Visit note: panel builder, machine control cabinets

The customer needs a two-pole fuse disconnector for cylindrical 14 x 51 links, mounted on a DIN rail. Their fitters want to isolate a circuit and change its links by hand, without tools. It is opened off load only, indoors, up to 40 °C. They expect 50,000 units a year.

**Electrical.** 32 A at 500 V and 25 A at 690 V, 50 Hz, to IEC 60947-3, with 20 kA conditional fault current. Links lose up to 5 W each. IP20, also while a link is being changed. Keep 8 mm through air and 10 mm along surfaces between the poles, to a link being changed, and from live metal to the outside.

**Use.** Both poles must open together, with no more than 50 N of hand force with two links fitted, and stay open while the fitter works. A blown link must show from the front without opening anything. Links measure 14.3 mm across the caps and 51 mm over all.

**Wiring.** Copper wires from 1 to 25 mm², top and bottom. Their drivers are set to 2.5 N m.

**Fit.** TH35 rail, 35 x 7.5 or 35 x 15, with lips 1 to 1.5 mm thick. It must come off the rail again with a screwdriver. Covers follow DIN 43880: a nose 45 mm high, with everything beside it no more than 43 mm in front of the rail seat. Limits over everything: 60 mm wide and 110 mm high; in front of the rail seat, 80 mm shut and 95 mm open.

**Mass and price.** They ship cabinets with the rails filled and ask for 180 g without links. We need a factory cost below 8 euros a unit to win the order.

# The design

**Getting a 51 mm link through a 45 mm nose**

The link sets the layout. It is 51 long, the nose is 45 high, and I have 80 mm in front of the rail shut and 95 open. A drawer that pulls the link out sideways, standing upright, fails at once: 51 doesn't pass through 45. A drawer that pulls it out lengthwise needs 51 for the link and another 51 of travel, so it stands at least 102 out when open.

So I tilt it. A carrier turns on trunnions 44.3 in front of the rail seat and 42 above the lower end, with the link's axis 12.1 from the pivot. Open, the pocket points straight at the fitter. After 60 degrees of swing the link leans forward 30 degrees from upright, and its 51 takes 44 in height and 26 in depth. The handle's tip is 38.6 from the pivot, so the open carrier reaches 82.9 from the seat, 83.6 in passing, and about 70 shut.

The clips stay in the housing and only the link moves, so opening draws both caps out and no flexible conductor is needed. The pocket is 14.6 across at its floor and 15.3 at its mouth, which gives a 14.3 cap 0.3 to 1.0 of play. Its wall is cut away where the jaws reach the caps, but stays closed, except for a small notch at the rim, between the upper clip and a link being changed.

**One pole, made twice**

A common two-pole body needs a left shell, a middle piece and a right shell: three large tools. Two identical single poles need two, and each runs 100,000 shots a year. The 8 euros settle it. A cap, two jaws and two backing strips take 14.3 + 2.4 + 1.6 = 18.3 mm; I allow 23 inside and 1.75 for each side wall, so a pole is 26.5 wide and the pair 53.

The halves are moulded in PA6 V0 and pulled along the rail. Ribs, screw wells and wire mouths then form without slides, split at the seam, with 0.6 degrees of draft. Four tubular brass rivets run through both poles. Each passes inside spigots 8.5 long, which locate the halves and lengthen the surface path from live metal to the rivet. A grooved steel pin, 3 x 40, is pressed through one handle and 13.5 deep into the other, so that the poles open together.

The carrier is PA6-GF30 V0. A moulded finger, 0.9 thick and 10 long, clicks past a rib near each end of the swing. Bent 0.5, it strains 1.5 x 0.9 x 0.5 / 10² = 0.7 %. Two fins meet posts in the housing at the open end.

**Grip that lasts when warm**

At 32 A I want about 3 A/mm². Copper strip 1.2 thick with a tail 9 wide gives 32 / 10.8 = 3.0. One stamped piece makes jaws and tail, silver-plated. Copper alone slackens when it is warm, so a stainless strip, 5 x 0.8, clamps over the jaws and gives most of the grip. I estimate 23 N a jaw, 15 of it from the steel.

The caps slide at 21.5 and 28.2 mm from the pivot and the hand pulls at about 38. With greased jaws at friction 0.25, both links need 0.25 x 46 x (21.5 + 28.2) x 2 / 38 = 30 N. Dry, at 0.45, it is 54 N, over the limit. Contact grease is therefore part of the design.

**Terminals that don't grow when opened**

A stranded 25 mm² wire is about 7 across, and my cage opens 9.4. With a fixed cage and an advancing screw, the head would rise by at least 7. My screw heads end 38.8 from the seat, so they would stand out to about 46, past the 43 line. I let the screw turn in place between the copper tail and a rim, and the cage climbs it.

At 2.5 N m an M5 screw gives about 2.5 / (0.2 x 0.005) = 2,500 N. That force closes through screw, cage, wire and tail, not through plastic. The cage's floor, 10 wide between its walls, sees 2,500 x 10 / 8 / 6.4 = 490 MPa, so the low-carbon strip must be case-hardened, which the model doesn't call for yet. The strip is 2 thick and its ends overlap, which gives five turns of thread. Housing ribs hold the cage against turning: 2.5 N m over its 9.6 length is 260 N.

**Showing a blown link**

A neon lamp and a 1 megohm resistor lie in series between two bronze leaves, one on each cap. A sound link shorts them; a blown one leaves the supply across them, at most 690 V / 1 megohm = 0.69 mA. Because the leaves ride in the carrier, the indicator is dead when open. Leads are soldered straight to the leaves, so there is no board or wire to pay for. A red polycarbonate window snaps in over the lamp.

**Holding two thicknesses of rail lip**

A fixed hook takes the upper lip and a sprung acetal latch the lower one. A square nose would rattle on a 1 mm lip if it cleared 1.5, so its holding face is an 18 degree wedge that presses either lip to the seat. A screwdriver in its eye draws it down 3.2.

**Putting it together**

1. Stake the upper leaf on the insert, lay in resistor and lamp, and solder. Snap insert and window into the carrier, then stake and solder the lower leaf.
2. Fit backing spring, cage and screw to each contact and grease the jaws.
3. Lay the lower terminal in a left half, then carrier and upper terminal together, then latch and spring. Close with the right half.
4. Build the second pole on the first, flare the rivets, press in the pin and run the cages fully open.

Lamp, resistor and pin are bought.

**Check against the brief**

- Size: width and depth met; 53 wide against 60, 70 deep shut against 80, 83.6 at most in the swing against 95. It is 96 high, 99.3 with a latch drawn, which leaves 10.7 for moving out both end walls and for the latch's longer travel; whether that is enough has to be worked out.
- Cover: met, nose 45, shoulders 43.
- Rail: hook and latch suit both rails. The latch holds a 1.5 lip by only about 0.9, and fully drawn it clears that lip by hardly 0.1. A rail may be 0.3 over its 35, so the latch needs more travel; grip and release are both to be tested. Each pole has its own latch and both must be drawn.
- Mass: missed. I aimed at 166 g; the pieces add up to about 201 g against 180. I see no cheap cure, so I must ask the buyer whether 201 g, and what the changes below add, will do.
- Both poles together: met, one pin ties the two handles.
- Links changed without tools: not shown. An open link stands only about 6 out of the nose's cheeks; if fingers can't draw it, the pocket's floor must come forward.
- Hand force: 30 N by the sum above, about 45 with tight forms. The sum leaves out the detents, whose force must be added and held against the 50 N; to be tested.
- Staying open: to be tested.
- Blown link visible: to be tested for brightness.
- Wires: the cage opens 10 x 9.4, enough for 25 mm², and closes to 0.13, less than the 1.1 of a 1 mm² wire. The torque is to be tested: if the guide ribs alone hold the cage, I estimate 62 MPa in ribs 1.2 thick, against a yield of 55. So they are 1.8 thick and see 62 x 1.2 / 1.8 = 41 MPa. The stop for a loosened cage bears only about 0.2 N m. It must bear the drivers' 2.5, so the screw's end needs a steel stop instead. The cage has no apron, so a wire can slip behind one that isn't fully open. It needs one, or another guard that bars the wire.
- Insulation: missed at the ends and the screw wells. The end seams give about 4.6 to the cages, through the wire mouth a cage lies 2.2 behind the end wall's face, and a screw's head lies 4.2 behind the shoulder. Vents in the sides would leave an estimated 6 through air from the lower jaws, and end vents or slots for coupling clips about 5 from the cages, so only the nose has vents. The end walls must move out and the screws sit deeper. Screws sunk by the missing 3.8 still get only about 9 of the 10 along their wells, which need a longer path, and bring an open cage within 4 of the rear wall's face, so the seams there need one too; the room for all this and the heating have to be worked out. I estimate 10.6 between poles and 8.1 through air from the upper jaws to a link being changed; to be tested. The path along surfaces to that link is still to be worked out.
- IP20: to be tested, shut and with a link being changed. I estimate that the test finger stops 0.85 short of a screw backed against its rim.
- Ratings to IEC 60947-3, heating at 5 W a link in 40 °C and 20 kA: to be tested.
- Cost: not costed. Identical poles, slide-free housing halves, stamped contacts and the boardless indicator serve it.

**Still open**

- The model that follows lacks the changes to end walls, seams and screw depth, the steel stop, the wire guard, the hardened cage and the longer latch travel.
- Insulation, cage stop, wire guard, cage hardening and latch travel hold up its release.
- The mass waits for the buyer's answer.
- The cost has to be worked out with these changes in it.

design.py (build123d, millimetres) builds the pieces and their assembly, and ends with product, the parts list, where each made piece names the folder of its shop programs. Its other words: bodies: what moves as one, the first standing still; joins: how the copies of a body hold; joints: a tree, each at 0 in the pose drawn; holds_by: the pair that keeps a setting, or hand, or load; flexible: thin and springy; stops: copies that meet at the end of a range; couples: gears, screws, belts and cables; followers: pushed along until they touch; springs: their two ends; order: each copy with the way it comes from, and how far; show: about six seconds of the product at work; stands: false if it is held, hung or bolted down; mounted: what a wall, door or bench holds; set: formed after fitting; limbs: a latch, tab or flap that bends as part of its piece; yearly: how many are made in a year; spec: the ratings, loads, sizes and flows of such a product; tools: tool points with their payload. Part 1 of 2:

FILE: design.py
from functools import cache
from math import atan2, cos, degrees, hypot, radians, sin, sqrt, tan

from build123d import *


# A pole: x = 0 is the seam, y = 0 the rail seat, z = 0 the lower end; profiles are (y, z).
POLE, HEIGHT, SHOULDER, BACK = 26.5, 92, -43, 5.5
SIDE, ROOM, OPENING = POLE / 2, 11.5, 8.65  # x of the side, of its inner face and of the nose's opening
WALL, RIB, DRAFT, EDGE = 1.5, 1.2, 0.6, 0.35
HEEL, SLOPE = (-3.8, 2.6), (-4.4, 83)  # where the lower and the upper rear bevel start (y) and end (z)
NOSE_LOW, NOSE_TOP = 27.5, 72.5  # DIN 43880 nose, 45 high
SILL, BROW = (-49.6, 31.6), (-61.3, 50.4)
PIVOT, PIVOT_D, SWING = (-44.3, 42), 8.4, 60
ROOF_R, ROOF_WALL, LIP_X, LIP_ANGLES = 31.6, 1.4, 7.8, (117, 122.5, 128)
LIP_LAND, SHELF_Y = 0.5, -30.2  # the lip's lead-in for a link that is left short, and the shelf that parts the open pocket from the upper tail
END_WALL, LAP, LAP_T = 1.95, 2.5, 1  # the left half laps into the right one where the seam passes live metal
RAIL_LOW, RAIL_TOP, RAIL_SLOT, HOOK_REACH = 32.5, 67.9, 1.25, 2.7  # foot for the IEC 60715 TH35 rail; the draft opens it from 35.4 to 35.6
RIDGE = [(0, 61.6), (0.7, 62.3), (0, 63.8)]
RIVETS = [(-39.2, 76.2), (-7.3, 74.6), (-39.2, 15.8), (-4.5, 15.4)]
RIVET_D, RIVET_WALL, RIVET_HEAD, SINK_D, SINK, LAND_R = 3.6, 0.3, 4.8, 5.7, 2.4, 4.2
BOSS_D, SPIGOT = 7.6, 8.5  # each rivet runs through both poles; the spigots locate the halves and lengthen the creepage path to it
PANEL, PANEL_DEEP, SCOOP_DEEP, SCOOP_H = (-36.7, -9.9), 0.3, 1.2, 7.8
NOSE_VENTS, VENT_W = [(-58.2, 67.7, 3.5), (-54.7, 68.1, 3.5)], 1.45  # y, z, inner x; sides and ends stay closed, for the clearance to live metal
SEAL, SEAL_D = (-55.2, 43.4), 1.8  # hole for a sealing wire
PAD, PAD_H, PAD_SLANT = [(-3, -24.3), (2.2, -24.2), (8.1, -22.5), (8.1, -4.6), (-3, -4.3)], 1.3, 38  # (x, y)
GRIP_W, GRIP_PITCH, GRIP_DEEP = 2, 3.1, 0.4

# Terminals: IEC 60999, 1 to 25 mm2.
MOUTH_X, MOUTH_Y, THROAT, MOUTH_FLARE, WELL_D, RIM_D = 5.25, (-19, -9.6), 0.7, 50, 9.8, 6.6
SCREW_Z, SCREW_D, PITCH, SCREW_L, HEAD_D, HEAD_H = 7, 5, 0.8, 15, 8, 3.6
CROSS, CROSS_W, CROSS_DEEP, SLOT_DEEP = 5.2, 1.1, 2.4, 1.3
CAGE_T, CAGE_R, CAGE_W, CAGE_Y = 2, 1, 10, -13.4  # the doubled wall gives five turns of thread, 0.8 of the screw's diameter
CAGE_IN, CAGE_L, CAGE_PLAY, PARTITION_Y, GUIDES, GUIDE_T = 10.9, 9.6, 0.25, -27.5, (-24.8, -20.4, -16, -11.6), 1.8

# The carrier: origin on the pivot, u (its y) out of the pocket, v (its z) toward the link; profiles are (u, v).
LINK_V, LINK_L, BORE_R, BORE_DRAFT, TUBE_R, MOUTH_U = 12.1, 51, 7.3, 0.5, 8.45, 9.5  # pocket for the IEC 60269-2 link, 14.3 x 51
FLOOR_U, FLOOR_T, TUBE_END, SPINE_X, LEAF_GAP_U = -31, 1.3, -21.3, 4.5, (-29.8, -19.5)  # the pocket's far end
FIN_U, FIN_V, FIN_X = (-17, -15), (6.5, 16), 11.1  # fins that stop the open carrier
HOOD_X, HOOD_LOW, HOOD_TOP, NECK_X, LUG_U, LUG_W = 6.4, 17.2, 22, 6.3, 17.3, 4.4
JAW_SWEEP, RIM_NOTCH = 19.2, (8.8, 14.3)  # the upper jaws pass outside this radius, beyond the notch in the pocket's rim
HOOD = [(6, HOOD_LOW), (13.6, HOOD_LOW), (15.8, 20.2), (15.8, HOOD_TOP), (10, HOOD_TOP), (6, 20)]
HOOD_GABLE = [(-7, 16), (7, 16), (7, 18.9), (0, 23.8), (-7, 18.9)]  # (x, v)
BODY_X, BOX_X, HANDLE_X, CHEEK_X, TRUNNION_HOLE = 8.4, 7.6, 13.05, 10.5, 5
BOX_U, BOX_TOP, LEDGE, FACE, STEP_U = (-6.2, 27.7), 4.4, -1.4, -10.3, 7.7
BAY_X, BAY_V, SLOT_X, SLOT_U = 6.3, (-6.5, 3.2), 2.4, 13
NOTCH_U, CORNER_U, TIP_U, TIP_V, TOE = 21.4, 31.4, 38.6, (-7.7, -6), (16.2, -10.8)
LABEL_GROOVE = [(18.9, -10.5), (18.7, -9.3), (24.9, -8.4), (24.7, -9.7)]
STUD, STUD_V, STUD_L = (1.2, 2), -2.3, 2.1
GATE_D, GATE_DEEP, GATE_V = 1.4, 0.1, -3.2  # round marks on the insert's plate and on the latch's foot
EJECTOR_SEATS = [((25.2, 1.9), 3.4, BOX_X), ((34.3, -5.9), 3.2, HANDLE_X)]  # place, diameter, x
PIN, PIN_D, PIN_L = (23.5, -4.8), 3, 40  # the pin's three ridges stand out to 3.2; it is drawn plain, in a hole just under its size
CATCH_U, CATCH, GROOVE_X = 21.2, 2, 6.75
WINDOW_U, WINDOW, WINDOW_SEAT, WINDOW_T = 12, (13, 5), -9.4, 1.1
LEG_X, LEG_T, LEG_L, LEG_LEAN, BARB = (2, 3.7), 1.05, 5.05, 0.06, (0.5, 0.9)  # the window's snap legs, which catch on two ribs of the bay
FINGER_U, FINGER_T, FINGER_ROOT, FINGER_X, NUB_V, NUB_R, CLICK = -34.3, 0.9, 7, 4, 17, 1, 0.5  # detent

# The upper leaf's arch, so that the edge of a link presses it down
LEAF_T, LEAF_W, KNEE_U, KNEE_R, RISE, ARCH_R, ARCH_V, ARCH = 0.2, 4.2, 20, 1, 50, 2, 7.2, 105  # its end curls down, so that a cap's rim rides over it as the link is drawn out
# The rest of the indicator
DECK_V, DECK_U, DECK_X, COVER_U, PLATE_T = (0.4, 1.7), (-6.2, 2.3), 3.8, 20.8, 1.3
TONGUE_U, WELL_X, TROUGH_U, TROUGH_V, FLANGE_V = -17, 2.6, 14, (-3.1, -2), (2, 2.95)
ARM_U, ARM_X, ARM_V, ARM_T = (13, 14.5), 5.9, 0.7, 0.9
PEG_U, PEG_D, PEG_HOLE, STAKE_D, STAKE_H = (0.5, -14.5), 1.6, 1.8, 2.6, 0.6
TAB_W, TAB_X, PASSAGE_V = 4, 4.8, -4.1
RAMP, RAMP_L, TOE_L, LEAF_R = 34, 10.8, 2.5, 2
LAMP, LAMP_U, LAMP_V, RESISTOR, RESISTOR_U, LEAD_D, LEAD_X = (4, 10), 8.6, -2.7, (3.3, 9), -6.5, 0.5, 0.6

# Contacts for the 14.3 caps of an IEC 60269-2 link
STRIP, BEND_R, TAIL_W, TAIL_Y = 1.2, 1.2, 9, -19.6
JAW_GAP, JAW_W, JAW_REACH, JAW_PAST, FLARE, FLARE_L = 14, 7, 15.1, 2.2, 30, 2  # as stamped; the backing spring draws empty jaws in to 13.6
JAW_CUT = (3.7, 3.6)  # the upper jaws narrow by so much, over this length before the flare, to pass outside the pocket's closed wall
JAW_U, RUN_Z = {1: 17.8, -1: -25.5}, {1: 64.8, -1: 14}  # upper, lower
BACKING_T, BACKING_R, BACKING_W, BACKING_LEAN, BACKING_BITE, BACKING_FREE = 0.8, 3.2, 5, 4, 0.15, 3  # the steel gives most of the grip; the jaws get contact grease

# Rail latch
BLOCK_X, BLOCK_Y, BLOCK_Z = 10.5, 5.2, 3
LATCH_X, LATCH_Y, LATCH_LOW, LATCH_TIP, RAMP_Y, LATCH_TRAVEL = 7.25, (0.15, 2.95), -2.8, 35.8, 5.3, 3.2
WEDGE, WEDGE_Z = 18, 31.2  # the nose's holding face bears on lips 1 to 1.5 thick before the latch reaches its stop
EYE, EYE_Z, FOOT_X = (7, 2.4), 0.6, 2.8
LUG_Z, LUG_X = (28.7, 30.5), 1.6
COIL_D, COIL_WIRE, COIL_FREE, COIL_Y, COIL_Z = 3.2, 0.4, 11.8, -3.3, 19.5

ROOF_IN = ROOF_R - ROOF_WALL
CHAMBER = SCREW_Z + CAGE_L / 2 + CAGE_PLAY
SCREW_Y = TAIL_Y - STRIP / 2 - SCREW_L
RIM_Y = SCREW_Y - HEAD_H - 0.2
CAGE_GAP = CAGE_R - sqrt(CAGE_R ** 2 - (CAGE_R - (CAGE_W - TAIL_W) / 2) ** 2)  # left when the empty cage's corners meet the tail
CAGE_OPEN, CAGE_SHUT = CAGE_Y - MOUTH_Y[1], CAGE_Y - TAIL_Y - STRIP / 2 - CAGE_GAP
RIVET_GRIP, RIVET_HOLE = 2 * (POLE - SINK), RIVET_D + 0.35
BAY_END, LEG_U, LEG_CATCH = BOX_U[0] + 1.4, WINDOW[1] / 2 - 0.15, WINDOW_SEAT + LEG_L - 0.05
RESISTOR_V, NOSE_Y = LAMP_V + LEAD_D, LATCH_Y[0] + (LATCH_TIP - WEDGE_Z) * tan(radians(WEDGE))
AT_PIVOT = Pos(0, *PIVOT) * Rot(Z=180)


def shut(u, v):
    """Where a point of the shut carrier lies in the pole."""
    c, s = cos(radians(SWING)), sin(radians(SWING))
    return PIVOT[0] - u * c + v * s, PIVOT[1] + u * s + v * c


def round_pivot(radius, angle):
    return PIVOT[0] + radius * cos(radians(angle)), PIVOT[1] + radius * sin(radians(angle))


def roof_crest(radius, z):
    """Where the nose's curved roof reaches the height z."""
    return PIVOT[0] - sqrt(radius ** 2 - (z - PIVOT[1]) ** 2), z


def both_ends(points):
    """A profile at the lower end of the pole, and its mirror image at the upper end."""
    return points, [(y, HEIGHT - z) for y, z in reversed(points)]


def box(a0, a1, b0, b1):
    return [(a0, b0), (a1, b0), (a1, b1), (a0, b1)]


def profile(points, radius=0):
    """A face through the points, with its corners rounded."""
    with BuildSketch() as sketch:
        with BuildLine():
            if radius:
                FilletPolyline(*points, radius=radius, close=True)
            else:
                Polyline(*points, close=True)
        make_face()
    return sketch.sketch


def pulled(shape, start, end, taper=DRAFT, plane=Plane.YZ):
    """A face or list of points, extruded from start to end along the plane's normal; it narrows by the draft."""
    shape = profile(shape) if isinstance(shape, list) else shape
    with BuildPart() as part:
        for face in shape.faces():
            face = plane.offset(start) * face
            way = plane.z_dir * (end - start)
            prism = Solid.extrude(face, way)
            walls = [f for f in prism.faces() if abs(f.normal_at().dot(plane.z_dir)) < 0.5]
            add(prism.draft(walls, Plane(face.center(), z_dir=way), taper) if taper else prism)
    return part.part


def across(shape, half_width):
    """The same, to both sides of the parting at x = 0."""
    return [pulled(shape, 0, half_width), pulled(shape, 0, -half_width)]


def disc(at, diameter):
    return Pos(*at) * Face(Wire.make_circle(diameter / 2))


def oblong(at, length, width, angle=0):
    with BuildSketch() as sketch:
        with Locations(at):
            SlotOverall(length, width, rotation=angle)
    return sketch.sketch


def strip(points, radius, thickness, width, plane):
    """Bent strip along a middle line in the plane; radius is inside, one for all bends or one each."""
    radii = [r + thickness / 2 for r in radius] if isinstance(radius, list) else radius + thickness / 2
    with BuildPart() as part:
        with BuildLine(plane) as middle:
            FilletPolyline(*points, radius=radii)
        with BuildSketch(Plane(middle.line @ 0, x_dir=plane.z_dir, z_dir=middle.line % 0)):
            Rectangle(width, thickness)
        sweep()
    return part.part


def walk(start, *legs):
    """Points along legs of (length, heading)."""
    points = [start]
    for length, heading in legs:
        points.append((points[-1][0] + length * cos(radians(heading)), points[-1][1] + length * sin(radians(heading))))
    return points


# Housing

def pole_outline():
    crest = roof_crest(ROOF_R, NOSE_TOP)
    notch, corner, eave = shut(NOTCH_U, LEDGE - 0.1), shut(CORNER_U - 0.5, LEDGE - 0.1), round_pivot(ROOF_R, 120)
    hook = RAIL_TOP - HOOK_REACH
    with BuildSketch() as sketch:
        with BuildLine():
            FilletPolyline(SILL, (SILL[0], NOSE_LOW), (SHOULDER, NOSE_LOW), (SHOULDER, 0), (HEEL[0], 0), (0, HEEL[1]), radius=[0.6, 1.2, 0.6, 0.6])
            Polyline((0, HEEL[1]), *RIDGE, (0, RAIL_TOP), (RAIL_SLOT, RAIL_TOP), (RAIL_SLOT + HOOK_REACH, hook))
            FilletPolyline((RAIL_SLOT + HOOK_REACH, hook), (BACK, hook), (BACK, SLOPE[1]), (SLOPE[0], HEIGHT), (SHOULDER, HEIGHT), (SHOULDER, NOSE_TOP), crest,
                           radius=[0.6, 2.5, 0.6, 0.6, 1.2])
            RadiusArc(crest, eave, -ROOF_R)
            Polyline(eave, corner, notch)
            SagittaArc(notch, BROW, -0.35)
            SagittaArc(BROW, SILL, -0.4)
        make_face()
    return sketch.sketch


def vent(y, z, inner_x, way):
    """A slot round a corner: it comes from the side, ends at z and runs out of the face that looks along way."""
    blade = pulled(oblong((y, z + way * 6), 12, VENT_W, 90), SIDE, inner_x)
    return blade.fillet(0.5, blade.faces().sort_by(Axis.X)[0].edges())


@cache
def half_outside(right):
    """A solid half, lying at x > 0, with all that its outer mould forms; only the right one has grooves."""
    with BuildPart() as part:
        add(pulled(pole_outline(), 0, SIDE))
        chamfer(part.faces().sort_by(Axis.X)[-1].edges(), EDGE)
        add(pulled(profile(box(-1, BLOCK_Y, BLOCK_Z, RAIL_LOW), 0.7), 0, BLOCK_X))
        root, middle, tip = LIP_ANGLES
        lip = [round_pivot(r, a) for r, a in ((ROOF_IN + 0.1, root), (ROOF_R - 0.05, root), (ROOF_R, middle), (ROOF_R - 0.1, tip), (ROOF_IN + 0.1, tip))]
        add(pulled(lip, 0, LIP_X))
        for z, way in ((0, -1), (HEIGHT, 1)):  # raised pads round the wire mouths
            tilted = Pos(Z=z - way * 0.1) * Rot(Y=way * DRAFT) * pulled(PAD, 0, way * (PAD_H + 0.1), PAD_SLANT, Plane.XY)
            add(tilted.split(Plane.YZ))

        with BuildSketch(mode=Mode.PRIVATE) as panel:
            add(profile(box(*PANEL, -1, HEIGHT + 1)))
            with Locations(*RIVETS):
                Circle(LAND_R, mode=Mode.SUBTRACT)
        add(pulled(panel.sketch, SIDE, SIDE - PANEL_DEEP, 0), mode=Mode.SUBTRACT)
        for scoop in both_ends([(PANEL[0] - 0.3, -2), (PANEL[1] + 0.3, -2), (PANEL[1] - 1.4, 5), (PANEL[1] - 4.4, SCOOP_H), (PANEL[0] + 4.4, SCOOP_H), (PANEL[0] + 1.4, 5)]):
            add(pulled(scoop, SIDE - PANEL_DEEP, SIDE - SCOOP_DEEP, 40), mode=Mode.SUBTRACT)

        cuts = [pulled(disc(at, SINK_D), SIDE, SIDE - SINK) for at in RIVETS]
        cuts += [vent(y, z, x, 1) for y, z, x in NOSE_VENTS]
        cuts += [pulled(oblong(walk(SEAL, (2, 210))[1], 4 + SEAL_D + 0.2, SEAL_D + 0.2, 30), SIDE, SIDE - 1.1)]
        for cut in cuts:
            add(cut, mode=Mode.SUBTRACT)

        for z in (SCREW_Z, HEIGHT - SCREW_Z) if right else ():  # three grooves beside each screw
            with BuildPart(mode=Mode.SUBTRACT):
                for step in (-GRIP_PITCH, 0, GRIP_PITCH):
                    add(pulled(box(SHOULDER - 1, SHOULDER + GRIP_DEEP + 0.1, z + step - GRIP_W / 2, z + step + GRIP_W / 2), SIDE, 3))
                add(pulled(disc((0, z), WELL_D + 2), -SHOULDER + 2, -SHOULDER - 2, 0, Plane.XZ), mode=Mode.SUBTRACT)
    return part.part


def detent_ridge(turned):
    # A low ridge in the path of the carrier's nub, so many degrees from its open place and tied to the wall behind it
    crest, angle = hypot(FINGER_U, NUB_V) + NUB_R - CLICK, degrees(atan2(NUB_V, -FINGER_U)) - turned
    ridge = [round_pivot(crest + out, angle + aside) for out, aside in ((0, 0.25), (0, -0.25), (0.8, -2.6), (1.9, -2.6), (1.9, 2.6), (0.8, 2.6))]
    y, z = round_pivot(crest + 1.4, angle)
    return [ridge, box(y, COIL_Y - COIL_D / 2 - 0.5 if z < PIVOT[1] else 0, z - RIB / 2, z + RIB / 2)]


def half_ribs():
    # Ribs and bosses on the side wall, each as (profile, the x at which it ends)
    stop_y = MOUTH_Y[1] + CAGE_T + 0.05
    coil_y = COIL_Y - COIL_D / 2 - 0.2
    cage_x = CAGE_W / 2 + CAGE_T + CAGE_PLAY
    ribs = [(disc(at, BOSS_D), 0) for at in RIVETS]
    ribs += [(disc(PIVOT, PIVOT_D + 2 * WALL), OPENING), (disc(SEAL, SEAL_D + 2.2), OPENING)]
    ribs.append((box(SHOULDER, SHOULDER + END_WALL, RIVETS[2][1], NOSE_LOW + WALL - 0.2), 0))  # takes the front lap
    for points, x in ((box(PARTITION_Y, stop_y + RIB, CHAMBER, CHAMBER + RIB), 0),  # partition
                      (box(SCREW_Y - 1, stop_y + 0.5, 0, SCREW_Z + 2.5), ROOM - 0.5),  # backs the scoop
                      (box(stop_y, stop_y + RIB, 0, CHAMBER + RIB), 0),  # the open cage's stop, and a web behind it
                      (box(stop_y + 0.5, BACK, SCREW_Z - RIB / 2, SCREW_Z + RIB / 2), 0),
                      (box(SHOULDER, RIM_Y, 0, CHAMBER + 1), 0),  # rim of the screw well
                      (box(SCREW_Y - 1.9, SCREW_Y + RIB, 0, CHAMBER + 1), 0),  # cradles the screw's head, and takes the driver's push
                      (box(SCREW_Y - 1, stop_y + 0.5, SCREW_Z + 2, SCREW_Z + 2 + GUIDE_T), cage_x),  # guides, which take the cage's torque
                      *[(box(y - GUIDE_T / 2, y + GUIDE_T / 2, 0, CHAMBER + 0.5), cage_x) for y in GUIDES],
                      (box(SHOULDER, stop_y + 0.5, 0, END_WALL), 0)):  # takes the lap, and keeps the cage out of a finger's reach
        ribs += [(end, x) for end in both_ends(points)]
    for way in (1, -1):  # a seat behind each clip, and a lip beside it that holds it as the link is drawn
        back, edge = LINK_V + way * (JAW_REACH + BACKING_T + 0.15), JAW_U[way] + JAW_W / 2 + 0.15
        seat = [(edge - 6, back), (edge, back), (edge, back - way * 3), (edge + RIB, back - way * 3), (edge + RIB, back + way * WALL), (edge - 6, back + way * WALL)]
        ribs.append(([shut(*point) for point in seat], 0))
    ribs += [(shape, 0) for turned in (2.5, SWING - 1.7) for shape in detent_ridge(turned)]  # the nub presses on the second when shut
    ribs.append((box(RIVETS[2][0] + 3, PARTITION_Y - 0.1, RUN_Z[-1] + 0.35, RUN_Z[-1] + 1.35), TAIL_W / 2 + 1))  # under the lower clip's edge
    shelf, lid = RUN_Z[1] - STRIP / 2 - 0.1, LUG_Z[1] + 0.05
    ribs += [(box(PIVOT[0] - FIN_U[1], PIVOT[0] - FIN_U[0], PIVOT[1] + FIN_V[1], shelf), OPENING + 0.1),  # the open carrier's stop
             (box(SHELF_Y, 0, shelf - RIB, shelf), 0),  # under the upper contact's tail
             (box(RIVETS[1][0] - RIB / 2, RIVETS[1][0] + RIB / 2, RUN_Z[1] - 1, RIVETS[1][1]), 0),
             ([(coil_y - RIB, RIVETS[3][1]), (coil_y, RIVETS[3][1]), (coil_y, lid), (0, lid), (0, lid + RIB), (coil_y, lid + RIB), (coil_y - RIB, lid)], 0),
             (box(coil_y - RIB, 0, COIL_Z - 2, COIL_Z), 0),  # chamber of the latch spring
             (box(COIL_Y - 0.5, COIL_Y + 0.5, COIL_Z - 1, LUG_Z[1] + 1), COIL_D / 2 + 0.2)]
    return ribs


@cache
def half_room():
    """All that the inner mould forms."""
    front, sill, roof = SHOULDER + WALL, SILL[0] + WALL, NOSE_TOP - RIB
    eave, crest = round_pivot(ROOF_IN, LIP_ANGLES[0] + 2), roof_crest(ROOF_IN, roof)
    with BuildPart() as part:
        with BuildSketch(mode=Mode.PRIVATE) as room:
            with BuildLine():
                Polyline(eave, shut(NOTCH_U - 1, LEDGE + 1.4), (BROW[0] + 1.7, BROW[1]), (sill, SILL[1] + 0.5), (sill, NOSE_LOW + WALL), (front, NOSE_LOW + WALL),
                         (front, WALL), (HEEL[0] - 0.5, WALL), (-WALL, HEEL[1] + 0.9), (-WALL, RAIL_TOP + WALL), (BACK - WALL, RAIL_TOP + WALL), (BACK - WALL, SLOPE[1] - 0.7),
                         (SLOPE[0] - 0.6, HEIGHT - WALL), (front, HEIGHT - WALL), (front, NOSE_TOP), (SHOULDER, roof), crest)
                RadiusArc(crest, eave, -ROOF_IN)
            make_face()
        add(pulled(room.sketch, 0, ROOM))
        lead_in = [round_pivot(ROOF_IN, LIP_ANGLES[0] + 1), round_pivot(ROOF_R - LIP_LAND, LIP_ANGLES[2] + 0.5)]
        gap = [*lead_in, (BROW[0] - 5, BROW[1]), (SILL[0] - 2, SILL[1]), (SHOULDER, SILL[1]), (SHOULDER, BROW[1])]
        add(pulled(gap, 0, OPENING))
        for shape, x in half_ribs():
            add(pulled(shape, x, ROOM + 0.1, -DRAFT), mode=Mode.SUBTRACT)

        add(pulled(disc(PIVOT, PIVOT_D), OPENING, SIDE))
        add(pulled(disc(PIVOT, PIVOT_D + 1), OPENING, OPENING + 0.6, 45))  # leads the trunnion in
        add(pulled(disc(SEAL, SEAL_D), OPENING, SIDE, 0))
        for at in RIVETS:
            add(pulled(disc(at, RIVET_HOLE), 0, SIDE))
        for z in (SCREW_Z, HEIGHT - SCREW_Z):
            with BuildSketch(Plane.XY.offset(z)):
                well = [(0, SHOULDER - 1), (WELL_D / 2 + 0.6, SHOULDER - 1), (WELL_D / 2 - 0.8, SHOULDER + 1.3), (RIM_D / 2, SHOULDER + 1.4),
                        (RIM_D / 2, RIM_Y + 0.3), (HEAD_D / 2 + 0.15, RIM_Y + 0.4), (HEAD_D / 2 + 0.15, SCREW_Y + 0.15),
                        (SCREW_D / 2 + 0.3, SCREW_Y + 0.25), (SCREW_D / 2 + 0.3, SCREW_Y + 2), (0, SCREW_Y + 2)]
                add(profile(well))
            revolve(axis=Axis((0, 0, z), (0, 1, 0)))
        mouth = [(-2, MOUTH_Y[0] - 0.1), (MOUTH_X, MOUTH_Y[0]), (MOUTH_X, MOUTH_Y[1]), (-2, MOUTH_Y[1] + 0.1)]
        for z, way in ((0, -1), (HEIGHT, 1)):
            add(pulled(mouth, z - way * 2, z + way * THROAT, 0, Plane.XY))
            add(pulled(mouth, z + way * THROAT, z + way * (PAD_H + 0.1), -MOUTH_FLARE, Plane.XY))
        near, far = TAIL_Y - STRIP / 2 - 0.1, TAIL_Y + STRIP / 2 + 0.1  # the tails pass the partitions
        for slot in both_ends([(near, CHAMBER - 0.5), (far, CHAMBER - 0.5), (far, CHAMBER + 1.7), (near - 1, CHAMBER + 1.7), (near, CHAMBER + 0.5)]):
            add(pulled(slot, 0, TAIL_W / 2 + 0.1))
        for flare in both_ends(box(near - 0.4, far + 0.4, CHAMBER - 1, CHAMBER + RIB + 1)):
            add(pulled(flare, 0, 0.5, 45))
        rear, step = LATCH_Y[1] + 0.2, RAIL_LOW - RIB - LATCH_TRAVEL - 0.2  # the latch's channel
        channel = [(0, BLOCK_Z - 0.3), (rear, BLOCK_Z - 0.3), (rear, step), (BACK, step), (BACK, RAIL_LOW + 1), (0, RAIL_LOW + 1)]
        add(pulled(channel, 0, LATCH_X + 0.2))
        add(pulled(box(-WALL - 0.5, 0.5, LUG_Z[0] - LATCH_TRAVEL - 0.05, LUG_Z[1] + 0.05), 0, LUG_X + 0.2))
    return part.part


def laps(play):
    """Strips of the seam, on the inner side of both end walls and of the front wall beside the lower clip."""
    outer, inner = END_WALL - LAP_T - play, END_WALL + play
    return [*both_ends(box(SHOULDER + END_WALL - play, MOUTH_Y[0] - 1 + play, outer, inner)),
            box(SHOULDER + outer, SHOULDER + inner, RIVETS[2][1] + 1.5 - play, NOSE_LOW + 0.5 + play)]


def make_right_half():
    with BuildPart() as part:
        add(half_outside(True))
        add(half_room(), mode=Mode.SUBTRACT)
        for at in RIVETS:
            add(pulled(disc(at, SINK_D + 0.2), 0, SPIGOT + 0.2), mode=Mode.SUBTRACT)
        add([pulled(lap, 0, LAP + 0.1) for lap in laps(0.1)], mode=Mode.SUBTRACT)
    return part.part


def make_left_half():
    with BuildPart() as part:
        add(half_outside(False))
        add(half_room(), mode=Mode.SUBTRACT)
        for at in RIVETS:
            add(pulled(disc(at, SINK_D), 0, -SPIGOT))
            add(pulled(disc(at, RIVET_HOLE), 0, -SPIGOT, -DRAFT), mode=Mode.SUBTRACT)
        add([pulled(lap, 0, -LAP) for lap in laps(0)])
        mirror(about=Plane.YZ, mode=Mode.REPLACE)
    return part.part


def make_rivet():
    inner, end = RIVET_D / 2 - RIVET_WALL, RIVET_GRIP / 2
    with BuildPart() as part:
        with BuildSketch(Plane.XZ):
            add(profile(box(inner, RIVET_D / 2, -end, end)))
            for way in (1, -1):
                add(profile(box(inner, RIVET_HEAD / 2, *sorted((way * end, way * (end + RIVET_WALL))))))
        revolve()
        fillet([e for e in part.edges().filter_by(GeomType.CIRCLE) if abs(e.radius - inner) < 0.01], 0.25)
    return part.part


# Carrier

ALONG_U = Plane((0, 0, 0), x_dir=(-1, 0, 0), z_dir=(0, 1, 0))


def window_outline(grow):
    x, u = WINDOW[0] / 2 + grow, WINDOW[1] / 2 + grow
    return profile([(-x + 2.2, -u), (x - 2.2, -u), (x, -0.9), (x, 0.9), (x - 2.2, u), (-x + 2.2, u), (-x, 0.9), (-x, -0.9)], 1.2)


@cache
def carrier_cores():
    """The link's pocket and the indicator's bay, which open toward the handle."""
    end = BOX_U[1]
    with BuildPart() as part:
        add(pulled(disc((0, LINK_V), 2 * BORE_R), FLOOR_U, end, -BORE_DRAFT, ALONG_U))
        add(pulled(box(-BAY_X, BAY_X, *BAY_V), end, BAY_END, DRAFT, ALONG_U))
        for way in (1, -1):
            rib = box(*sorted((way * (LEG_X[0] - 0.1), way * LEG_X[1])), BAY_V[0] - 1, LEG_CATCH)
            add(pulled(rib, WINDOW_U + LEG_U + 1.5, BAY_END - 1, -DRAFT, ALONG_U), mode=Mode.SUBTRACT)
        add(pulled(box(-SLOT_X, SLOT_X, 2, BOX_TOP + 1), end, SLOT_U, DRAFT, ALONG_U))
        add(pulled(box(-GROOVE_X, GROOVE_X, -CATCH / 2 + 0.1, CATCH / 2 - 0.1), end, CATCH_U, DRAFT, ALONG_U))
        add(pulled(box(-DECK_X - 0.15, DECK_X + 0.15, PASSAGE_V, DECK_V[1] + 0.1), BAY_END, BOX_U[0] - 0.5, DRAFT, ALONG_U))
        add(pulled(box(-CHEEK_X, CHEEK_X, BAY_V[0], LINK_V + TUBE_R + 2), end, TIP_U + 1, -DRAFT, ALONG_U))
    return part.part


@cache
def carrier_windows():
    """The seat of the red window and the opening for the lower leaf, which open toward the front."""
    with BuildPart() as part:
        add(Pos(Y=WINDOW_U) * pulled(window_outline(0), FACE - 1, WINDOW_SEAT, 0, Plane.XY))
        add(Pos(Y=WINDOW_U) * pulled(Face.make_rect(2 * LEG_X[1] + 0.5, WINDOW[1]), WINDOW_SEAT, LEG_CATCH + 0.5, plane=Plane.XY))
        add(pulled(box(-SLOT_X, SLOT_X, *LEAF_GAP_U), 2, 6, DRAFT, Plane.XY))
    return part.part


def make_carrier():
    start, end = BOX_U
    back = FLOOR_U - FLOOR_T
    with BuildPart() as part:
        with BuildPart():  # pocket; its wall stays closed between the link and the upper contact, and is open only where the jaws reach the caps
            add(pulled(disc((0, LINK_V), 2 * TUBE_R), back - 1, MOUTH_U + 1, 0, ALONG_U))
            tube = [(back, 0), (MOUTH_U, 0), (MOUTH_U, HOOD_TOP), (back + 2.8, HOOD_TOP), (back, HOOD_TOP - 2.8)]
            add(Part() + across(tube, 9), mode=Mode.INTERSECT)
            with BuildSketch(mode=Mode.PRIVATE) as swept:
                add(profile(box(0, 12, 8, 23)))
                Circle(JAW_SWEEP, mode=Mode.SUBTRACT)
            for way in (1, -1):
                add(pulled(box(back - 1, TUBE_END, 0, HOOD_LOW), way * 9, way * SPINE_X), mode=Mode.SUBTRACT)
                add(pulled(box(RIM_NOTCH[0], MOUTH_U + 1, RIM_NOTCH[1], HOOD_LOW), way * 9, way * SPINE_X, 0), mode=Mode.SUBTRACT)
                add(pulled(swept.sketch, way * 9, way * HOOD_X), mode=Mode.SUBTRACT)
        with BuildPart():  # hood and lug over the mouth
            add(across(HOOD, HOOD_X))
            add(pulled(HOOD_GABLE, 0, LUG_U, 0, ALONG_U), mode=Mode.INTERSECT)
        add(across(profile(box(LUG_U - 3, LUG_U, HOOD_TOP - 1.9, HOOD_TOP - 0.1), 0.5), LUG_W / 2))

        add(across([(start, FACE + 1.5), (STEP_U, FACE + 2.3), (STEP_U, FACE), (TOE[0] + 2, FACE), (NOTCH_U + 2, LEDGE), (start, LEDGE)], BODY_X))
        add(across(box(start, end, LEDGE - 1, BOX_TOP), BOX_X))
        add([pulled(box(*FIN_U, *FIN_V), way * SPINE_X, way * FIN_X) for way in (1, -1)])
        add(across(box(start, MOUTH_U, BOX_TOP - 1, LINK_V - 4), NECK_X))
        with BuildSketch(mode=Mode.PRIVATE) as handle:  # with a dovetail groove for a label
            with BuildLine():
                Polyline(TOE, *LABEL_GROOVE)
                FilletPolyline(LABEL_GROOVE[-1], (TIP_U, TIP_V[0]), (TIP_U, TIP_V[1]), (CORNER_U, LEDGE), (NOTCH_U + 0.1, LEDGE), radius=0.7)
                SagittaArc((NOTCH_U + 0.1, LEDGE), TOE, 0.35)
            make_face()
        add(across(handle.sketch, HANDLE_X))
        add(across(disc((0, 0), PIVOT_D - 0.15), SIDE - 0.1))

        with BuildSketch(mode=Mode.PRIVATE) as finger:  # with a radius at its root
            with BuildLine():
                FilletPolyline((back + 0.5, FINGER_ROOT), (FINGER_U + FINGER_T, FINGER_ROOT), (FINGER_U + FINGER_T, NUB_V), radius=0.5)
                Polyline((FINGER_U + FINGER_T, NUB_V), (FINGER_U, NUB_V), (FINGER_U, FINGER_ROOT - 0.6), (FINGER_U + 1, FINGER_ROOT - WALL),
                         (back + 0.5, FINGER_ROOT - WALL), (back + 0.5, FINGER_ROOT))
            make_face()
        add(across(finger.sketch, FINGER_X))
        add(across(disc((FINGER_U, NUB_V), 2 * NUB_R), FINGER_X))

        add(carrier_cores(), mode=Mode.SUBTRACT)
        add(carrier_windows(), mode=Mode.SUBTRACT)
        add(pulled(disc(PIN, PIN_D - 0.03), -SIDE, SIDE, 0), mode=Mode.SUBTRACT)
        for way in (1, -1):
            add(pulled(disc(PIN, PIN_D + 0.4), way * HANDLE_X, way * (HANDLE_X - 0.3), 45), mode=Mode.SUBTRACT)
            add(pulled(disc((0, 0), TRUNNION_HOLE), way * SIDE, way * BOX_X, 2), mode=Mode.SUBTRACT)
            add(pulled(Pos(CATCH_U) * Face.make_rect(CATCH, CATCH), way * BOX_X, way * (BAY_X - 0.2), 0), mode=Mode.SUBTRACT)
            stud = pulled(Pos(way * (BOX_X - STUD[0] / 2), STUD_V) * Face.make_rect(*STUD), end, end + STUD_L, 2, ALONG_U)
            add(stud.fillet(0.45, stud.faces().sort_by(Axis.Y)[-1].edges()))
        for at, d, x in EJECTOR_SEATS:
            add(pulled(disc(at, d), x, x - 0.15, 0), mode=Mode.SUBTRACT)
    return part.part


def make_window():
    """A lens on four legs, which straddle the lamp."""
    u, out, top = LEG_U, LEG_U + BARB[0], LEG_L + BARB[1]
    leg = [(u - LEG_T - 0.3, 0), (u, 0), (u + LEG_LEAN, LEG_L), (out, LEG_L), (out, LEG_L + 0.1), (u + 2 * LEG_LEAN, top), (u - LEG_T + LEG_LEAN, top), (u - LEG_T, 0.3)]
    with BuildPart() as part:
        with BuildSketch():
            add(window_outline(LEG_U - WINDOW[1] / 2))
        extrude(amount=-WINDOW_T)
        fillet(part.faces().sort_by(Axis.Z)[0].edges(), 0.4)
        with BuildPart():
            with BuildSketch(Plane.YZ):
                add(profile(leg))
                mirror(about=Plane.YZ)
            extrude(amount=LEG_X[1])
            add(pulled(box(*LEG_X, -2 * out, 2 * out), 0, top, plane=Plane.XY), mode=Mode.INTERSECT)
            mirror(about=Plane.YZ)
    return part.part


def trough():
    return pulled(box(-WELL_X, WELL_X, TROUGH_U - 1, COVER_U), ARM_V, TROUGH_V[1], plane=Plane.XY)


def make_insert(staked=True):
    """The upper leaf bends in a trough, whose floor, walls and flanges part it from the tie pin; lamp and resistor lie in saddles."""
    low, top = DECK_V
    end, floor, side = BOX_U[1], BAY_V[0] + 0.15, BAY_X - 0.1
    catch, inner, web, base = CATCH_U + CATCH / 2 - 0.05, ARM_X - ARM_T, (WELL_X + DECK_X) / 2, LAMP_U - LAMP[1] / 2
    plate = box(-side, side, end - PLATE_T, end)
    arm = [(web, ARM_U[0]), (ARM_X, ARM_U[0]), (ARM_X, catch - 2.4), (GROOVE_X + 0.3, catch - 0.4), (GROOVE_X + 0.3, catch),
           (inner, catch), (inner, ARM_U[1]), (web, ARM_U[1])]
    with BuildPart() as part:
        add(pulled(box(WELL_X, DECK_X, base, end - 1), ARM_V, TROUGH_V[0], plane=Plane.XY))
        add(pulled(box(WELL_X, DECK_X, ARM_U[0], end - 1), ARM_V, FLANGE_V[1], 0, Plane.XY))
        add(pulled(box(WELL_X, side - 0.15, ARM_U[0], end - 1), *FLANGE_V, 0, Plane.XY))
        add(pulled(arm, ARM_V, -ARM_V, 0, Plane.XY))
        mirror(about=Plane.YZ)
        with BuildSketch(Plane.XY.offset(low)):  # deck and tongue
            add(profile(box(-DECK_X, DECK_X, DECK_U[0], end - 1)))
            add(profile(box(-WELL_X, WELL_X, TONGUE_U, 0)))
            add(profile(box(-WELL_X, WELL_X, DECK_U[1], COVER_U)), mode=Mode.SUBTRACT)
        extrude(amount=top - low)
        add(pulled(box(-web, web, TROUGH_U, COVER_U + 0.5), ARM_V, TROUGH_V[0], plane=Plane.XY))
        add(pulled(box(-web, web, COVER_U, PIN[0] - PIN_D / 2 - 0.05), ARM_V, floor, plane=Plane.XY))
        add(trough(), mode=Mode.SUBTRACT)
        add([pulled(plate, ARM_V, v, plane=Plane.XY) for v in (BAY_V[1] - 0.1, floor)])
        add(pulled(box(-SLOT_X + 0.1, SLOT_X - 0.1, end - PLATE_T, end), ARM_V, BOX_TOP, plane=Plane.XY))
        add(pulled(disc((0, GATE_V), GATE_D), end, end - GATE_DEEP, 0, ALONG_U), mode=Mode.SUBTRACT)

        # The resistor's saddle stands on the floor of the passage, and so carries the tongue.
        for x, u, v, d, wide, foot in ((0, base + 1, LAMP_V, LAMP[0], web, TROUGH_V[0]), (-LEAD_X, DECK_U[0], RESISTOR_V, RESISTOR[0], DECK_X, PASSAGE_V + 0.1)):
            with BuildPart():
                add(pulled(box(-wide, wide, u, u + PLATE_T), ARM_V, foot, plane=Plane.XY))
                add(pulled(oblong((-x, v - d / 2), 2 * d + 0.05, d + 0.05, 90), u - 1, u + 2, 0, ALONG_U), mode=Mode.SUBTRACT)
        for u, v, way in ((PEG_U[0], top, 1), (PEG_U[1], low, -1)):  # pegs, staked over the leaves
            head, d = (STAKE_H, STAKE_D) if staked else (STAKE_H * (STAKE_D / PEG_D) ** 2, PEG_D)
            add(pulled(disc((0, u), PEG_D), v, v + way * LEAF_T, 0, Plane.XY))
            add(pulled(disc((0, u), d), v + way * LEAF_T, v + way * (LEAF_T + head), 0, Plane.XY))
    return part.part


def leaf(points, radii, peg_u, way):
    """A leaf with a hole for its peg and a solder tab to one side."""
    with BuildPart() as part:
        add(strip(points, radii, LEAF_T, LEAF_W, Plane.YZ))
        with Locations((way * TAB_X / 2, peg_u, points[0][1])):
            Box(TAB_X, TAB_W, LEAF_T)
        with Locations((0, peg_u, points[0][1])):
            Hole(PEG_HOLE / 2, LEAF_T)
    return part.part


ARCH_LEG = (ARCH_R + LEAF_T / 2) * tan(radians(ARCH / 2))
KNEE_LEG = (KNEE_R + LEAF_T / 2) * (1 / tan(radians(RISE / 2)) - 1)
RISE_L = (ARCH_V - DECK_V[1] - LEAF_T - (ARCH_R + LEAF_T / 2) * (1 - cos(radians(RISE)))) / sin(radians(RISE)) + ARCH_LEG
UPPER_LEAF = walk((PEG_U[0] - TAB_W / 2, DECK_V[1] + LEAF_T / 2), (KNEE_U + KNEE_LEG - PEG_U[0] + TAB_W / 2, 0),
                  (RISE_L, 180 - RISE), (ARCH_LEG + 0.3, 180 - RISE + ARCH))
LOWER_LEAF = walk((PEG_U[1] + TAB_W / 2, DECK_V[0] - LEAF_T / 2), (PEG_U[1] + TAB_W / 2 - TONGUE_U + 0.5, 180), (RAMP_L, 180 - RAMP), (TOE_L, 180 + RAMP))


def make_upper_leaf():
    return leaf(UPPER_LEAF, [KNEE_R, ARCH_R], PEG_U[0], 1)


def make_lower_leaf():
    return leaf(LOWER_LEAF, LEAF_R, PEG_U[1], -1)


def lead(*points):
    with BuildPart() as part:
        with BuildLine() as path:
            FilletPolyline(*points, radius=0.5)
        with BuildSketch(Plane(path.line @ 0, z_dir=path.line % 0)):
            Circle(LEAD_D / 2)
        sweep()
    return part.part


def make_lamp():
    """It lies along the bay with its leads at the far end from the window: one goes up under the upper leaf's tab, the other to the resistor."""
    base, x, under_tab = LAMP_U - LAMP[1] / 2, TAB_X - LEAD_D, DECK_V[1] - LEAD_D / 2
    with BuildPart() as part:
        with Locations((0, LAMP_U, LAMP_V)):
            Cylinder(LAMP[0] / 2, LAMP[1], rotation=(90, 0, 0))
        fillet(part.edges().filter_by(GeomType.CIRCLE).sort_by(Axis.Y)[-1], 1.5)
        add(lead((LEAD_X, base + 1, LAMP_V), (LEAD_X, base - 1, LAMP_V), (x, base - 1, LAMP_V), (x, base - 1, under_tab), (x, PEG_U[0] - 1, under_tab)))
        with Locations((-LEAD_X, base - 1.5, LAMP_V)):
            Cylinder(LEAD_D / 2, 5, rotation=(90, 0, 0))
    return part.part


def make_resistor():
    """One lead lies along the lamp's, the other rises beside the tongue to the lower leaf's tab."""
    rear, x, on_tab = RESISTOR_U - RESISTOR[1] / 2, -DECK_X + LEAD_D, DECK_V[0] + LEAD_D / 2
    with BuildPart() as part:
        with Locations((-LEAD_X, RESISTOR_U, RESISTOR_V)):
            Cylinder(RESISTOR[0] / 2, RESISTOR[1], rotation=(90, 0, 0))
        fillet(part.edges().filter_by(GeomType.CIRCLE), 0.7)
        with Locations((-LEAD_X, RESISTOR_U + RESISTOR[1] / 2 + 1.5, RESISTOR_V)):
            Cylinder(LEAD_D / 2, 5, rotation=(90, 0, 0))
        add(lead((-LEAD_X, rear + 1, RESISTOR_V), (-LEAD_X, rear - 0.8, RESISTOR_V), (x, rear - 0.8, RESISTOR_V), (x, rear - 0.8, on_tab), (x, PEG_U[1] - TAB_W / 2, on_tab)))
    return part.part


def make_tie_pin():
    with BuildPart() as part:
        Cylinder(PIN_D / 2, PIN_L, align=(Align.CENTER, Align.CENTER, Align.MIN))
        chamfer(part.edges().filter_by(GeomType.CIRCLE), 0.3)
    return part.part


# Contacts and terminals. A contact lies on z = 0 with its jaws up and its tail toward +y.

JAW = walk(((JAW_GAP + STRIP) / 2, STRIP / 2), (JAW_REACH + JAW_PAST - STRIP / 2, 90), (FLARE_L, 90 - FLARE))
BACKING_L = (JAW_REACH + BACKING_T / 2) / cos(radians(BACKING_LEAN))
BACKING = walk((JAW_GAP / 2 + STRIP + BACKING_T / 2 - BACKING_BITE + BACKING_L * sin(radians(BACKING_LEAN)), -BACKING_T / 2), (BACKING_L, 90 + BACKING_LEAN))


def u_shape(leg):
    return [(-x, z) for x, z in reversed(leg)] + leg


def tail(way):
    """Middle line of a tail: down from the clip, level to the back, then upright through the cage."""
    y, z = shut(JAW_U[way], LINK_V + way * (JAW_REACH - STRIP / 2))
    neck = (z - RUN_Z[way]) / sin(radians(SWING))
    run = TAIL_Y - y - neck * cos(radians(SWING))
    rise = abs(HEIGHT / 2 + way * (HEIGHT / 2 - SCREW_Z + CAGE_L / 2) - RUN_Z[way])
    return walk((0, STRIP / 2), (neck, 0), (run, -way * SWING), (rise, -way * SWING - 90))


def contact_place(way):
    return Pos(0, *shut(JAW_U[way], LINK_V + way * JAW_REACH)) * Rot(X=-SWING) * Rot(Y=90 + 90 * way)


def contact(way):
    with BuildPart() as part:
        add(strip(u_shape(JAW), BEND_R, STRIP, JAW_W, Plane.XZ))
        add(strip(tail(way), BEND_R, STRIP, TAIL_W, Plane.YZ))
    return part.part


def make_upper_contact():
    edge, flare, (wide, long) = JAW_W / 2, JAW[1][1], JAW_CUT
    with BuildPart() as part:
        add(contact(1))
        with BuildSketch(Plane.YZ):
            add(profile([(edge, flare - long), (edge, flare + 2 * FLARE_L), (edge - wide, flare + 2 * FLARE_L), (edge - wide, flare)]))
        extrude(amount=JAW_GAP, both=True, mode=Mode.SUBTRACT)
    return part.part


def make_lower_contact():
    return contact(-1)


def make_backing_spring():
    return strip(u_shape(BACKING), BACKING_R, BACKING_T, BACKING_W, Plane.XZ)


CAGE_X = (CAGE_W + CAGE_T) / 2
CAGE = [(CAGE_X - CAGE_T, CAGE_IN + CAGE_T / 2), (-CAGE_X, CAGE_IN + CAGE_T / 2), (-CAGE_X, -CAGE_T / 2), (CAGE_X, -CAGE_T / 2),
        (CAGE_X, CAGE_IN + 1.5 * CAGE_T + 0.05), (-CAGE_X, CAGE_IN + 1.5 * CAGE_T + 0.05)]


def make_cage():
    """A loop of strip whose ends overlap; the thread runs through both."""
    with BuildPart() as part:
        add(strip(CAGE, CAGE_R, CAGE_T, CAGE_L, Plane.XZ))
        with Locations((0, 0, CAGE_IN + CAGE_T)):
            Cylinder(SCREW_D / 2, 3 * CAGE_T, mode=Mode.SUBTRACT)
    return part.part


def cross_recess():
    """Four arms with a nick between each two."""
    w, arm = CROSS_W / 2, CROSS / 2
    quarter = [(arm, -w), (arm, w), (1.25, w), (1.35, 1.35), (w, 1.25)]
    return [(x * c - y * s, x * s + y * c) for c, s in ((1, 0), (0, 1), (-1, 0), (0, -1)) for x, y in quarter]


def screw_section(shank_d):
    r, head = shank_d / 2, HEAD_D / 2
    return [(0, -SCREW_L), (r - 0.5, -SCREW_L), (r, -SCREW_L + 0.5), (r, -0.2), (r + 0.2, 0), (head - 0.2, 0), (head, 0.2), (head, HEAD_H - 0.2), (head - 0.2, HEAD_H), (0, HEAD_H)]


def make_screw():
    with BuildPart() as part:
        with BuildSketch(Plane.XZ):
            add(profile(screw_section(SCREW_D)))
        revolve()
        with BuildSketch(Plane.XY.offset(HEAD_H)):
            add(profile(cross_recess()))
        extrude(amount=-CROSS_DEEP, mode=Mode.SUBTRACT)
        with Locations((0, 0, HEAD_H)):
            Box(2 * HEAD_D, CROSS_W, 2 * SLOT_DEEP, mode=Mode.SUBTRACT)
    return part.part


# Rail latch

def make_latch():
    front, rear = LATCH_Y
    with BuildPart() as part:
        with BuildSketch(Plane.YZ):  # the nose wedges the rail's lower lip against the seat; its ramp lets the lip push it down
            add(profile([(front, LATCH_LOW), (rear, LATCH_LOW), (rear, RAIL_LOW - RIB), (RAMP_Y, RAIL_LOW - RIB), (RAMP_Y, RAIL_LOW),
                         (NOSE_Y + 0.4, LATCH_TIP), (NOSE_Y, LATCH_TIP), (front, WEDGE_Z)]))
        extrude(amount=LATCH_X, both=True)
        fillet(part.edges().filter_by(Axis.Y).group_by(Axis.Z)[0], 1.8)
        with Locations((0, 0, EYE_Z)):  # eye for a screwdriver
            Box(EYE[0], 2 * rear, EYE[1], mode=Mode.SUBTRACT)
        add(pulled([(rear - 0.8, LATCH_LOW), (rear, LATCH_LOW), (rear, LATCH_LOW + 2)], -LATCH_X, LATCH_X, 0), mode=Mode.SUBTRACT)
        add(pulled(box(-FOOT_X, FOOT_X, LATCH_LOW + 0.3, EYE_Z - EYE[1] / 2 - 0.1), rear - 0.8, BLOCK_Y, 4, ALONG_U))
        add(pulled(disc((0, BLOCK_Y - GATE_D), GATE_D), LATCH_LOW, LATCH_LOW + 0.4 + GATE_DEEP, 0, Plane.XY), mode=Mode.SUBTRACT)
        add(pulled(box(-LUG_X, LUG_X, *LUG_Z), front, COIL_Y - COIL_D / 2, DRAFT, ALONG_U))
    return part.part


def make_latch_spring():
    with BuildPart() as part:
        with BuildSketch():
            Circle(COIL_D / 2)
            Circle(COIL_D / 2 - COIL_WIRE, mode=Mode.SUBTRACT)
        extrude(amount=LUG_Z[0] - COIL_Z)
    return part.part

POLE_X, LIFT = (-SIDE, SIDE), -LATCH_LOW
POLES = [Pos(x, 0, LIFT) for x in POLE_X]
TERMINALS = [(x, LIFT + z) for x in POLE_X for z in (HEIGHT - SCREW_Z, SCREW_Z)]

if __name__ == "__main__":
    left, right, carrier, insert, window = make_left_half(), make_right_half(), make_carrier(), make_insert(), make_window()
    upper_leaf, lower_leaf, lamp, resistor = make_upper_leaf(), make_lower_leaf(), make_lamp(), make_resistor()
    upper, lower, backing, cage, screw = make_upper_contact(), make_lower_contact(), make_backing_spring(), make_cage(), make_screw()
    latch, coil, rivet = make_latch(), make_latch_spring(), make_rivet()
    assembly = Compound(children=[
        *[pole * left for pole in POLES],  # Left half
        *[pole * right for pole in POLES],  # Right half
        *[Pos(0, y, LIFT + z) * Rot(Y=90) * rivet for y, z in RIVETS],  # Rivet
        *[pole * AT_PIVOT * carrier for pole in POLES],  # Carrier
        *[pole * AT_PIVOT * insert for pole in POLES],  # Indicator insert
        *[pole * AT_PIVOT * Pos(0, WINDOW_U, WINDOW_SEAT) * window for pole in POLES],  # Window
        *[pole * AT_PIVOT * upper_leaf for pole in POLES],  # Upper leaf
        *[pole * AT_PIVOT * lower_leaf for pole in POLES],  # Lower leaf
        *[pole * AT_PIVOT * lamp for pole in POLES],  # Glow lamp
        *[pole * AT_PIVOT * resistor for pole in POLES],  # Resistor
        POLES[0] * AT_PIVOT * Pos(HANDLE_X, *PIN) * Rot(Y=-90) * make_tie_pin(),  # Tie pin-1
        *[pole * contact_place(1) * upper for pole in POLES],  # Upper contact
        *[pole * contact_place(-1) * lower for pole in POLES],  # Lower contact
        *[pole * contact_place(way) * backing for pole in POLES for way in (1, -1)],  # Backing spring
        *[Pos(x, CAGE_Y, z) * Rot(X=90) * cage for x, z in TERMINALS],  # Cage
        *[Pos(x, SCREW_Y, z) * Rot(X=90) * Rot(Z=90) * screw for x, z in TERMINALS],  # Terminal screw
        *[pole * latch for pole in POLES],  # Rail latch
        *[pole * Pos(0, COIL_Y, COIL_Z) * coil for pole in POLES],  # Latch spring
    ])

NYLON = "PA6-GF30 V0"
ON_CARRIER = ("Carrier", "Indicator insert", "Window", "Upper leaf", "Lower leaf", "Glow lamp", "Resistor")
BOTH, FOUR = (1, 2), (1, 2, 3, 4)
CONTACTS = [f"{end} contact-{n}" for n in BOTH for end in ("Upper", "Lower")]


def pole_steps(n):
    """Builds the carrier and both terminals of a pole aside, lays them in the left half and closes it."""
    steps = [{"group": f"indicator {n}", "steps": [
                 {"put": [f"Indicator insert-{n}"]},
                 {"put": [f"Upper leaf-{n}"], "from": [0, 0, 1], "travel": 12},
                 {"put": [f"Resistor-{n}"], "from": [0, 0, -1], "travel": 14},
                 {"put": [f"Glow lamp-{n}"], "from": [0, 0, -1], "travel": 14}]},
             {"group": f"carrier {n}", "steps": [
                 {"put": [f"Carrier-{n}"]},
                 {"put": [f"@indicator {n}"], "from": [0, -1, 0], "travel": 55},
                 {"put": [f"Window-{n}"], "from": [0, 0, -1], "travel": 10},
                 {"put": [f"Lower leaf-{n}"], "from": [0, 0, -1], "travel": 18}]}]
    for k, way in ((2 * n - 1, 1), (2 * n, -1)):
        steps.append({"group": f"terminal {k}", "steps": [
            {"put": [CONTACTS[k - 1]]},
            {"put": [f"Backing spring-{k}"], "from": [0, way * sin(radians(SWING)), way * cos(radians(SWING))], "travel": 18},
            {"put": [f"Cage-{k}"], "from": [0, 0, way], "travel": 14},
            {"put": [f"Terminal screw-{k}"], "from": [0, -1, 0], "travel": 20}]})
    side = {"from": [1, 0, 0], "travel": 32}
    return steps + [{"put": [f"Left half-{n}"], **(side if n > 1 else {})},
                    {"put": [f"@terminal {2 * n}"], **side},
                    {"put": [f"@carrier {n}", f"@terminal {2 * n - 1}"], **side},
                    {"put": [f"Rail latch-{n}"], **side},
                    {"put": [f"Latch spring-{n}"], **side},
                    {"put": [f"Right half-{n}"], **side}]


product = {
    "name": "Two-pole fuse disconnector 14 x 51",
    "yearly": 50000,
    "pieces": {
        "Left half": {"folder": "left_half", "material": "PA6 V0", "finish": "#d9dcd8 plastic"},
        "Right half": {"folder": "right_half", "material": "PA6 V0", "finish": "#d9dcd8 plastic"},
        "Rivet": {"folder": "rivet", "material": "brass C260", "finish": "nickel", "set": True},
        "Carrier": {"folder": "carrier", "material": NYLON, "finish": "#6c7076 plastic"},
        "Indicator insert": {"folder": "indicator_insert", "material": NYLON, "finish": "#6c7076 plastic", "set": True},
        "Window": {"folder": "window", "material": "PC V0", "finish": "#b01016 clear plastic"},
        "Upper leaf": {"folder": "upper_leaf", "material": "phosphor bronze", "finish": "nickel", "flexible": True},
        "Lower leaf": {"folder": "lower_leaf", "material": "phosphor bronze", "finish": "nickel", "flexible": True},
        "Glow lamp": {"bought": "neon glow lamp 4 x 10, 0.6 mA, for up to 690 V behind its series resistor", "material": "glass", "finish": "clear", "grams": 0.2},
        "Resistor": {"bought": "axial metal-glaze resistor 3.3 x 9, 1 Mohm 1 W 3500 V", "finish": "light blue paint", "grams": 0.3},
        "Tie pin": {"bought": f"grooved pin ISO 8740 {PIN_D} x {PIN_L}", "material": "steel", "finish": "zinc steel", "grams": 2.2},
        "Upper contact": {"folder": "upper_contact", "material": "copper ETP", "finish": "silver"},
        "Lower contact": {"folder": "lower_contact", "material": "copper ETP", "finish": "silver"},
        "Backing spring": {"folder": "backing_spring", "material": "stainless spring steel 301", "finish": "stainless steel", "flexible": True},
        "Cage": {"folder": "cage", "material": "steel DC01", "finish": "zinc steel",
                 "threads": [{"male": False, "d": SCREW_D, "pitch": PITCH, "from": [0, 0, CAGE_IN + 2 * CAGE_T], "to": [0, 0, CAGE_IN]}]},
        "Terminal screw": {"folder": "terminal_screw", "material": "bolt steel 23MnB4", "finish": "zinc steel",
                           "threads": [{"male": True, "d": SCREW_D, "pitch": PITCH, "from": [0, 0, -1.2], "to": [0, 0, -SCREW_L]}]},
        "Rail latch": {"folder": "rail_latch", "material": "acetal (POM)", "finish": "#e8391f plastic"},
        "Latch spring": {"folder": "latch_spring", "material": "stainless steel 304", "finish": "stainless steel"},
    },
    "bodies": {"housing": ["Left half-1"],
               "carriers": [f"{name}-{n}" for n in BOTH for name in ON_CARRIER] + ["Tie pin-1"],
               **{f"latch {n}": [f"Rail latch-{n}"] for n in BOTH},
               **{f"screw {k}": [f"Terminal screw-{k}"] for k in FOUR},
               **{f"cage {k}": [f"Cage-{k}"] for k in FOUR}},
    "joins": [*[[f"Rivet-{k}", half, "stake"] for k in FOUR for half in ("Left half-1", "Right half-2")],
              *[[f"Backing spring-{k}", CONTACTS[k - 1], "clamp"] for k in FOUR],
              *[["Tie pin-1", f"Carrier-{n}", "press"] for n in BOTH],
              *[[f"{a}-{n}", f"{b}-{n}", how] for n in BOTH for a, b, how in (
                  ("Window", "Carrier", "snap"), ("Indicator insert", "Carrier", "snap"),
                  ("Indicator insert", "Upper leaf", "stake"), ("Indicator insert", "Lower leaf", "stake"),
                  ("Glow lamp", "Upper leaf", "solder"), ("Glow lamp", "Resistor", "solder"), ("Resistor", "Lower leaf", "solder"))]],
